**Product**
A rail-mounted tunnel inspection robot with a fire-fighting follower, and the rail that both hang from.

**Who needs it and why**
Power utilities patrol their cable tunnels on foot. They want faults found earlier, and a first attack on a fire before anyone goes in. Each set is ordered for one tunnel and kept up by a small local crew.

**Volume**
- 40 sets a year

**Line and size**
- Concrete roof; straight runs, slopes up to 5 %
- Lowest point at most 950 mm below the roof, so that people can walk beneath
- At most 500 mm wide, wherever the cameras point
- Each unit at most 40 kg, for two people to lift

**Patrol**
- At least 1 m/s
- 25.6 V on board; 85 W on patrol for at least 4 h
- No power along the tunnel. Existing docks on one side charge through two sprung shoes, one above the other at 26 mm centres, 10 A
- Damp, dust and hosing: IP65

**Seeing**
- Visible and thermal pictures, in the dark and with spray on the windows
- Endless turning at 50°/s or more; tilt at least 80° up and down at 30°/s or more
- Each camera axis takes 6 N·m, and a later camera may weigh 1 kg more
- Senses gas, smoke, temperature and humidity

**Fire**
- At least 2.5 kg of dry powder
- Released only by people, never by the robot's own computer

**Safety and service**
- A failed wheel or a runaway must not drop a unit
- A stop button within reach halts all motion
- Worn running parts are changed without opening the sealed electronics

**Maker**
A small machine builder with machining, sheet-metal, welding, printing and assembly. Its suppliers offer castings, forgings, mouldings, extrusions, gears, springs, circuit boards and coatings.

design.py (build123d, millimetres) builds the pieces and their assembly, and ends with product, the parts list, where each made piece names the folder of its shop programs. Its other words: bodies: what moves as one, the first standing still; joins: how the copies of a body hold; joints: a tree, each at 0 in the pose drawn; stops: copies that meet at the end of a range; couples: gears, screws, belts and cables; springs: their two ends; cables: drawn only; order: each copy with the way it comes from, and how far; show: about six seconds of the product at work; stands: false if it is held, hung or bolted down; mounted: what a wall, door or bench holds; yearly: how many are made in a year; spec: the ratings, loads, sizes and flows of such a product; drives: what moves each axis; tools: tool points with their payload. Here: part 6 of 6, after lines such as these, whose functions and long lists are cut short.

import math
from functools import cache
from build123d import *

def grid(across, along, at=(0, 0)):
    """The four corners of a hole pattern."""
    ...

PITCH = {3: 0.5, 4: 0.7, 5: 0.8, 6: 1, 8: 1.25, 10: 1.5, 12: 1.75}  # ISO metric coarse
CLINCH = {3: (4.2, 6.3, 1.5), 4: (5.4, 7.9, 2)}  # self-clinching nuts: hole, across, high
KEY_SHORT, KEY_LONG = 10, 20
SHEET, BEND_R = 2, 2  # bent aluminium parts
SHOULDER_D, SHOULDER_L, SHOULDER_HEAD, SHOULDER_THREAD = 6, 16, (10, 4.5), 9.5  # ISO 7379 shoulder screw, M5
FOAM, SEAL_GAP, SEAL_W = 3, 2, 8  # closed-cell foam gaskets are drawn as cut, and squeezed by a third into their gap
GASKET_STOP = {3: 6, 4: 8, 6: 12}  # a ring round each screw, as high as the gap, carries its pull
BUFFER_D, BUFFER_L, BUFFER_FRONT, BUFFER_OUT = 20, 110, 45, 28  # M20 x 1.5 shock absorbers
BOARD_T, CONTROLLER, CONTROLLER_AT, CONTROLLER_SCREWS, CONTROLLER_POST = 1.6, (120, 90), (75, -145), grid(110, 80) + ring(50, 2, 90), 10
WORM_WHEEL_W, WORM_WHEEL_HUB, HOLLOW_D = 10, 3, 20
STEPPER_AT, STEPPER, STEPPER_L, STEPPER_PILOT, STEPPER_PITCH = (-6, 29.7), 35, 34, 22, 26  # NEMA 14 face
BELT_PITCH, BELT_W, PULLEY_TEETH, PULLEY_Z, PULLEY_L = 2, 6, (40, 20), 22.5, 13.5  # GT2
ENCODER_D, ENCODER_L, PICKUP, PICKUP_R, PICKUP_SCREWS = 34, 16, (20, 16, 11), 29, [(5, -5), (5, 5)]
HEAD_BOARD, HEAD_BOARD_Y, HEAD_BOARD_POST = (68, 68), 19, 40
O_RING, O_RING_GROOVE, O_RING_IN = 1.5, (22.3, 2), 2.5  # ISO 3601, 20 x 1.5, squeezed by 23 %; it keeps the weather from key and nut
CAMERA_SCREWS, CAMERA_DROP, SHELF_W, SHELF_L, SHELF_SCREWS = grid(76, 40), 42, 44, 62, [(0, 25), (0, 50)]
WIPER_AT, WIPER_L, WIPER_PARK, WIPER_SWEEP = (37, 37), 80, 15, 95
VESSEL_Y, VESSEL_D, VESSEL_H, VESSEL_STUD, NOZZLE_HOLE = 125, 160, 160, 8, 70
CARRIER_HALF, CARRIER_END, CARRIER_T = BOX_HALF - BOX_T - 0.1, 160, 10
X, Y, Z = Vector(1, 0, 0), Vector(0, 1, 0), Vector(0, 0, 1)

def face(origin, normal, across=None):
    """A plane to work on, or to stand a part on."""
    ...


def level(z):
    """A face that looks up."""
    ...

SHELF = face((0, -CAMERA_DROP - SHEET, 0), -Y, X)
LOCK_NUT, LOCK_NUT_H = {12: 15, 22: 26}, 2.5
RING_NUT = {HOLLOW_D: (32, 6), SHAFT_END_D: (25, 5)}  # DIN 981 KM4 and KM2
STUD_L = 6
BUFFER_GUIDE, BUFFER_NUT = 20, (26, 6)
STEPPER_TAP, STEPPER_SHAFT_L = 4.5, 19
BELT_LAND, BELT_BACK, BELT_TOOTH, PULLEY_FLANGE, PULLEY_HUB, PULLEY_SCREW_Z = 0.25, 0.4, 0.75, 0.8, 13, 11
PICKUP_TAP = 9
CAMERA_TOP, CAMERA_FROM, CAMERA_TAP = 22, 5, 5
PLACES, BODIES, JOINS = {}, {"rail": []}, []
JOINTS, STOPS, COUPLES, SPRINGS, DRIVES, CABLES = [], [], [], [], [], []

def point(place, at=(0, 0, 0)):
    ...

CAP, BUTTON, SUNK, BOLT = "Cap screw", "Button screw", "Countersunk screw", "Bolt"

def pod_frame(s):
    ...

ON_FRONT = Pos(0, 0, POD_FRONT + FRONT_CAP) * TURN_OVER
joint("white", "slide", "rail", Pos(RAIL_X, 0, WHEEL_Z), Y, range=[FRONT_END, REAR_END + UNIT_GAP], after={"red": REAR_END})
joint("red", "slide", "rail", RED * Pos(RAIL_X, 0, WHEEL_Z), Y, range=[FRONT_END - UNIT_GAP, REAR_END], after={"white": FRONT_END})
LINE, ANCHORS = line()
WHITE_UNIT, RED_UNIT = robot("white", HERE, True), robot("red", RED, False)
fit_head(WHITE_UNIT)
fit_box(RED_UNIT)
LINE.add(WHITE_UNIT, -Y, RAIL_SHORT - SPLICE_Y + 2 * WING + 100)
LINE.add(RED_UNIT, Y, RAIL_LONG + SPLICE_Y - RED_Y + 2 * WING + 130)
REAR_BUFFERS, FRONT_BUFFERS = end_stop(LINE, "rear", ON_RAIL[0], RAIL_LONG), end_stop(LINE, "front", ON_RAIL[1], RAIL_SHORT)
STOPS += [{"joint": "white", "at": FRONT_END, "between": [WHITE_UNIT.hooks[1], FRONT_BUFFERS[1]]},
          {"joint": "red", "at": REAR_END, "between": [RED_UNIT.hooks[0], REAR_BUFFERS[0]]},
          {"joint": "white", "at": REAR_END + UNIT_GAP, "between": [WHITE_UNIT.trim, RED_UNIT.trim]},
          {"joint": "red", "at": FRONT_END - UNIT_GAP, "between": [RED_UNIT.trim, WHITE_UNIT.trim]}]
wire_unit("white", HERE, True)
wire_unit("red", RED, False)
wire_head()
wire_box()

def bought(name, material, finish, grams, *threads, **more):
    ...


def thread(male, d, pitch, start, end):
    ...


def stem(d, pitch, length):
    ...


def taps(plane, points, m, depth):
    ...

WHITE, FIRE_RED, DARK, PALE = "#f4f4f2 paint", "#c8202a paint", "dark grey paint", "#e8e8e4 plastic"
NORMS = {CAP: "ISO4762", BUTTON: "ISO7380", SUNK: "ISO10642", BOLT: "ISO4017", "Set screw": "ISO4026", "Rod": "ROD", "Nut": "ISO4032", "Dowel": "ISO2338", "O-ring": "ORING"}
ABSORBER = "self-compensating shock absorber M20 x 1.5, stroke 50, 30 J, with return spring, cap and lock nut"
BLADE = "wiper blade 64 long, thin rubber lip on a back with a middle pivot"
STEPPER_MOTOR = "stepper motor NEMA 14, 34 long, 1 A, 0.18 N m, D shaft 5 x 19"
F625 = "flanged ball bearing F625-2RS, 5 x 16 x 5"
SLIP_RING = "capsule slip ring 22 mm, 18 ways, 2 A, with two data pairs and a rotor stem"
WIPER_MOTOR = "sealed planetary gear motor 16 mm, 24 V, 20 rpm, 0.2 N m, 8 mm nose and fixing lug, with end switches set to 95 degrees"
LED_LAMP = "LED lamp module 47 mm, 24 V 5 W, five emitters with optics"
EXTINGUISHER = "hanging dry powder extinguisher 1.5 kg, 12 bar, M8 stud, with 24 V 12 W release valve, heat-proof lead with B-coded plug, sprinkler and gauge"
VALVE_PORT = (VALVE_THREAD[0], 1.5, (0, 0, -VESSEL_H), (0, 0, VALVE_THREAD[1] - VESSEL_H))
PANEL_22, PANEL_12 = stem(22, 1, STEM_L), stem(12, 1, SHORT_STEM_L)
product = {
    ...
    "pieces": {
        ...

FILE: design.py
        "Key switch": bought("key switch M22, 24 V 2 A, IP65", "stainless steel", "stainless steel", 45, PANEL_22),
        "Panel socket": bought("feed-through socket M12, A-coded, four poles, 4 A, IP67", "brass", "nickel", 10, PANEL_12),
        "Valve socket": bought("feed-through socket M12, B-coded, five poles, 4 A, IP67", "brass", "nickel", 10, PANEL_12),
        "Body vent": bought("membrane vent plug M12 x 1, IP67", "pa6", "black plastic", 2, PANEL_12),
        "Climate probe": bought("temperature and humidity sensor M22, 24 V, RS-485", "pbt", "#dcdcd4 plastic", 25, PANEL_22),
        "Flame sensor": bought("infrared flame sensor M22, 24 V, RS-485", "stainless steel", "stainless steel", 45, PANEL_22),
        "Gas probe": bought("four-gas sensor probe M12, 24 V, RS-485", "stainless steel", "stainless steel", 45, PANEL_12),
        "Smoke sensor": bought("smoke sensor M12, 24 V, RS-485", "abs", "#2a2848 plastic", 20, PANEL_12),
        "Beacon": bought("signal beacon with buzzer M12, 24 V 2 W", "pc", "#d4e890 plastic", 35, PANEL_12),
        "Status lamp": bought("signal lamp M12, 24 V 0.5 W", "pc", "#58b8b0 plastic", 6, PANEL_12),
        "Antenna": bought("stub antenna 2.4 GHz, M12", "abs", "black plastic", 12, PANEL_12),
        "Spark sensor": bought("ultraviolet flame sensor M12, 24 V, RS-485", "pbt", "black plastic", 10, PANEL_12),
        "Heat sensor": bought("twin infrared heat sensor, 24 V, RS-485", "pbt", "black plastic", 8),
        "Extinguisher vessel": bought(EXTINGUISHER, "steel", FIRE_RED, 2800, thread(True, VESSEL_STUD, PITCH[VESSEL_STUD], (0, 0, 0), (0, 0, CARRIER_T - 0.5)), thread(False, *VALVE_PORT)),
        "Extinguisher valve": bought(EXTINGUISHER, "brass", "chrome", 250, thread(True, *VALVE_PORT)),
        "Worm wheel": bought("throated worm wheel, module 1, 50 teeth, for a single-start right-hand worm of 12 pitch diameter, 10 wide, bored 30", "phosphor bronze", "bronze", 115),
        "Stepper case": bought(STEPPER_MOTOR, "laminated steel", "black paint", 166, *taps(level(0), grid(STEPPER_PITCH, STEPPER_PITCH), 3, STEPPER_TAP)),
        "Stepper shaft": bought(STEPPER_MOTOR, "stainless steel 303", "ground steel", 8),
        **{f"Pulley {teeth}": bought(f"short GT2 timing pulley, {teeth} teeth, bore 5, 13.5 long", "aluminium 6061", "aluminium", grams, *taps(face((PULLEY_HUB / 2, 0, PULLEY_SCREW_Z), X), [(0, 0)], 3, 4))
           for teeth, grams in zip(PULLEY_TEETH, (12, 4))},
        "Belt": bought("timing belt round-tooth 2 mm, 6 wide, endless, 122 long, 61 teeth", "rubber", "black rubber", 1, flexible=True),
        "Encoder ring": bought("magnet ring 34 for an absolute encoder, bore 20 with keyway", "stainless steel", "blackened steel", 55),
        "Encoder pickup": bought("absolute magnetic encoder reader, 5 V, RS-485", "zinc die casting", "zinc", 14, *taps(face((0, 0, 0), -Z, X), PICKUP_SCREWS, 3, PICKUP_TAP)),
        "Slip ring stator": bought(SLIP_RING, "pc", "black plastic", 25),
        "Slip ring rotor": bought(SLIP_RING, "pc", "black plastic", 20),
        "Zoom camera": bought("zoom camera block 30x, 24 V 5 W, single-pair Ethernet, with lamp and wiper terminals", "aluminium", "black paint", 330, *taps(SHELF.offset(-SHEET), SHELF_SCREWS, 3, CAMERA_TAP)),
        "Thermal camera": bought("thermal camera 640 x 512, 24 V 3 W, single-pair Ethernet, with picture flip, lamp and wiper terminals", "aluminium", "black paint", 300, *taps(SHELF.offset(-SHEET), SHELF_SCREWS, 3, CAMERA_TAP)),
        "Camera window": bought("coated glass window 66 x 3", "glass", "clear", 26),
        "Thermal window": bought("germanium window 66 x 3, hard coated", "germanium", "#1c1c28 plastic", 55),
        "Wiper motor": bought(WIPER_MOTOR, "steel", "steel", 40),
        "Wiper shaft": bought(WIPER_MOTOR, "stainless steel", "stainless steel", 3),
        "Wiper blade": bought(BLADE, "rubber", "black rubber", 0.5),
        "Wiper yoke": bought(BLADE, "pbt", "black plastic", 0.8),
        "LED board": bought(LED_LAMP, "aluminium", "#20203c plastic", 8),
        "LED optics": bought(LED_LAMP, "pc", "white plastic", 5),
        "Vent plug": bought("membrane vent plug M6 x 0.75", "pa6", "black plastic", 1, stem(6, 0.75, 6)),

        **{f"Bearing {number} {part} ring": {"bought": f"BEARING {number}"} for number in (6001, 6005, 6804) for part in ("inner", "outer")},
        "Bearing F625 inner ring": bought(F625, "bearing steel", "steel", 1.5),
        "Bearing F625 outer ring": bought(F625, "bearing steel", "steel", 4),
        "Pan seal": bought("rotary shaft seal 60 x 72 x 8, type A, nbr", "rubber", "black rubber", 14),
        "Tilt seal": bought("rotary shaft seal 20 x 30 x 5, type A, nbr", "rubber", "black rubber", 3),
        "O-ring": {"bought": f"ORING {HOLLOW_D}x{O_RING}"},
        "Bush": bought("flanged plain bush 10 x 12 x 10, flange 18, plastic", "filled pa6 with solid lubricant", "dark grey plastic", 0.7),
        "Small bush": bought("flanged plain bush 6 x 8 x 6, flange 12, plastic", "filled pa6 with solid lubricant", "dark grey plastic", 0.3),
        "Buffer body": bought(ABSORBER, "steel", "blackened steel", 190, thread(True, BUFFER_D, 1.5, (0, 0, BUFFER_FRONT), (0, 0, BUFFER_FRONT - BUFFER_L))),
        "Buffer plunger": bought(ABSORBER, "steel", "chrome", 25),
        "Buffer nut": bought(ABSORBER, "steel", "blackened steel", 12, thread(False, BUFFER_D, 1.5, (0, 0, 0), (0, 0, BUFFER_NUT[1]))),
        "Shoulder screw": bought("shoulder screw ISO 7379, 6 x 16, M5", "stainless steel", "stainless steel", 7, stem(5, PITCH[5], SHOULDER_THREAD)),
        "Grommet": bought("rubber grommet for a 12 mm hole, 12 x 8, 1.5 mm panel", "rubber", "black rubber", 0.9, flexible=True),
        "Slot liner": bought("oval rubber sleeve 20 x 6", "rubber", "black rubber", 0.3, flexible=True),
        "Cable gland": {"bought": "GLAND M16"},
        "Tolerance ring": bought("tolerance ring 28 x 30 x 10, slips at 9 N m", "stainless spring steel 301", "stainless steel", 3),
        **{f"Gasket stop M{m}": bought(f"aluminium round spacer M{m} x {SEAL_GAP}, plain, outside {d}", "aluminium", "plain aluminium", round(0.003 * d * d, 1)) for m, d in GASKET_STOP.items()},
        "Insert M3": {"bought": "INSERT M3x5"},
        **{f"Clinch nut M{m}": {"bought": f"CLINCH M{m}"} for m in CLINCH},
        "E-clip": {"bought": "DIN6799 4"},
        "Circlip 10": bought("circlip DIN 471 for a 10 mm shaft", "spring steel", "blackened spring steel", 0.4, flexible=True),
        "Circlip 12": bought("circlip DIN 471 for a 12 mm shaft", "spring steel", "blackened spring steel", 0.5, flexible=True),
        "Shim ring": bought("shim ring 12 x 18 x 1, steel, DIN 988", "steel strip, cold rolled", "steel", 1.1),
        **{f"Key 4x{length}": bought(f"parallel key DIN6885 A 4 x 4 x {length}, steel C45", "steel C45", "bright steel", 0.12 * length) for length in (KEY_SHORT, KEY_LONG)},
        "Wheel washer": bought("large or penny washer ISO7093 M5, 15 x 1, zinc steel", "mild steel", "zinc steel", 1.2),
        "Pickup spacer": bought("aluminium round spacer M3 x 8, plain, outside 6", "aluminium", "plain aluminium", 0.4),
        **{f"Standoff M3x{length}": bought(f"brass standoff M3 x {length}, male and female", "brass", "brass", 0.22 * length, stem(3, PITCH[3], STUD_L), *taps(level(length), [(0, 0)], 3, STUD_L))
           for length in (CONTROLLER_POST, HEAD_BOARD_POST)},
        **{f"Lock nut M{m}": bought(f"hex lock nut M{m}x1, {flats} across flats, 2.5 high", "brass", "nickel", 0.17 * m, thread(False, m, 1, (0, 0, 0), (0, 0, LOCK_NUT_H))) for m, flats in LOCK_NUT.items()},
        **{f"Ring nut M{m}": bought(f"slotted bearing nut DIN 981 M{m} x 1, self-locking", "steel", "steel", m, thread(False, m, 1, (0, 0, 0), (0, 0, high))) for m, (_, high) in RING_NUT.items()},
        **{name: {"bought": f"{norm} {name[len(kind) + 1:]}"} for kind, norm in NORMS.items() for name in sorted(PLACES) if name.startswith(kind + " ")},
        f"{SUNK} M3x8": {"bought": f"{NORMS[SUNK]} M3x8", "finish": "stainless steel"},
    },
    "bodies": BODIES,
    # The box's welds are TIG seams; its sensors are sealed with heat-proof silicone
    "joins": JOINS,
    # A slide runs from a buffer to the other unit; in service the limit switches, the range finders in front and the probes behind stop the units before either
    # The sprung arms' ranges end on the rail; off it they rise as far as their shoulder screws and the encoder's hole let them
    "joints": JOINTS,
    # Tilt's stop pins lie OVERTRAVEL beyond the controller's range, and are left off this list
    "stops": STOPS,
    "couples": COUPLES,
    "springs": SPRINGS,
    "drives": DRIVES,
    "tools": [{"on": "Camera front-1", "at": point(pod_frame(1) * ON_FRONT), "payload_kg": 1}],  # the head carries only its cameras; this allows for a heavier one

    # Electrics of each unit
    # Traction rail: battery, 25.6 V, 20 A fuse -> safety contactor -> servo driver (12 A, 24 A peak), by the orange cables, 2 x 1.5 mm2 silicone, with angled plugs.
    #   Servo motor and its brake: driver's motor and brake outputs, 6 mm cable. Its encoder: 5 mm cable.
    #   Limit switches, 4 mm cables: the near one bars the driver from running forward, the far one from running back.
    #   Brake release: 24 V from a hand-held pack, plugged into the rear wall's socket, passes through the controller board to the driver's release input; a dead unit can then be pushed.
    #   Stop button: both NC contacts lie in the contactor's coil circuit, 4 mm cable; it cuts the traction rail and the brake falls in.
    #   The contactor's signal contact feeds the RUN line. Without it both stepper drivers sleep, and the wipers' drivers and the release valves have no supply.
    # Control rail: battery, 25.6 V, 10 A fuse -> controller board, 7.5 A fuse, 4 A at most; from it 5 V 1 A and 3.3 V 0.6 A. Power button: the battery's on-off input, 3 mm cable.
    #   Resettable branch fuses: computer 1.1 A, radio 0.5 A, driver's logic 0.5 A, outside sensors and signals 0.75 A, contactor and RUN 1.5 A. The head has a 3 A blade fuse.
    #   Sockets: drive and computer (CAN); radio, range finder, tag reader, chin, floor, tail and box sensors (RS-485); odometer (5 V); contactor (coil, reset).
    #   Each RS-485 socket, here and on the head board, has an SM712 TVS array beside it. Each pair is biased at its master, and each transceiver listens while its processor is in reset.
    #   Battery, contactor, odometer, head, drive, arming and brake release each have a plug of their own size; the outputs share another.
    #   Outputs 1 and 2 switch the white unit's status lamp and beacon, or the follower's two 0.5 A release valves.
    #   The valves are fed from RUN through the key switch and the radio's relay, which the control room closes; the board's processor commands neither.
    #   Their leads have B-coded M12 plugs on both sides of the floor, the box's sensors A-coded ones; all leads in the box are silicone.
    #   The leads of the chin, the floor, the tail and the box's sockets are each spliced into one plug, and are drawn up to its socket
    # Charging: contacts on the far side panel -> the battery's one-way port, 10 A; they are dead until a dock feeds them. The docks belong to the tunnel
    # Head rail: controller's head socket, two pins a pole -> slip ring, two 2 A ways a pole -> head board, 25.6 V, 2.2 A at most (50 W at 23 V); from it 5 V and 3.3 V.
    #   Pan and tilt steppers: a DRV8825 each, 1 A rms a phase, 2 mm cables; each is enabled only while it moves, and its worm holds without a brake. Both encoders: 5 V and RS-485, 2 mm cables.
    #   Cameras, lamps (one MOSFET) and wipers (a DRV8871 each, 0.3 A, run in turn): a flat cable to each pod, clamped in the guard and led through the tilt shaft, fused at 0.75 A; each camera has one Ethernet pair to the computer.
    #   The slip ring's and the pods' leads come with crimped contacts, which are pushed into their plugs once they are threaded.
    "cables": CABLES,
    # "poured" is the tyre moulded on its hub, "wound" a belt slipped over its pulleys with the motor slid in; the cables are plugged in before each cover
    "order": LINE.steps,
    "show": [{"move": {"white": -450, "red": -300, "pan": 60}, "seconds": 1.5}, {"light": True, "move": {"tilt": 45}, "seconds": 0.8}, {"move": {"pan": -120, "tilt": -50}, "seconds": 1.6},
             {"move": {"wiper": -WIPER_SWEEP, "pan": 0, "tilt": 0}, "seconds": 1}, {"move": {"wiper": 0, "white": 0, "red": 0}, "seconds": 1.3}],
    "stands": False,
    "mounted": ANCHORS,
    "spec": {"grams": 75500,  # estimate: 30 kg white unit, 25 kg follower, 20 kg of rail and hangers
             "volts": 25.6, "watts": 85, "run_hours": 4, "ip": 65,  # the white unit on patrol
             "loads": [{"joint": "pan", "newton_metres": 6}, {"joint": "tilt", "newton_metres": 6}]},
}
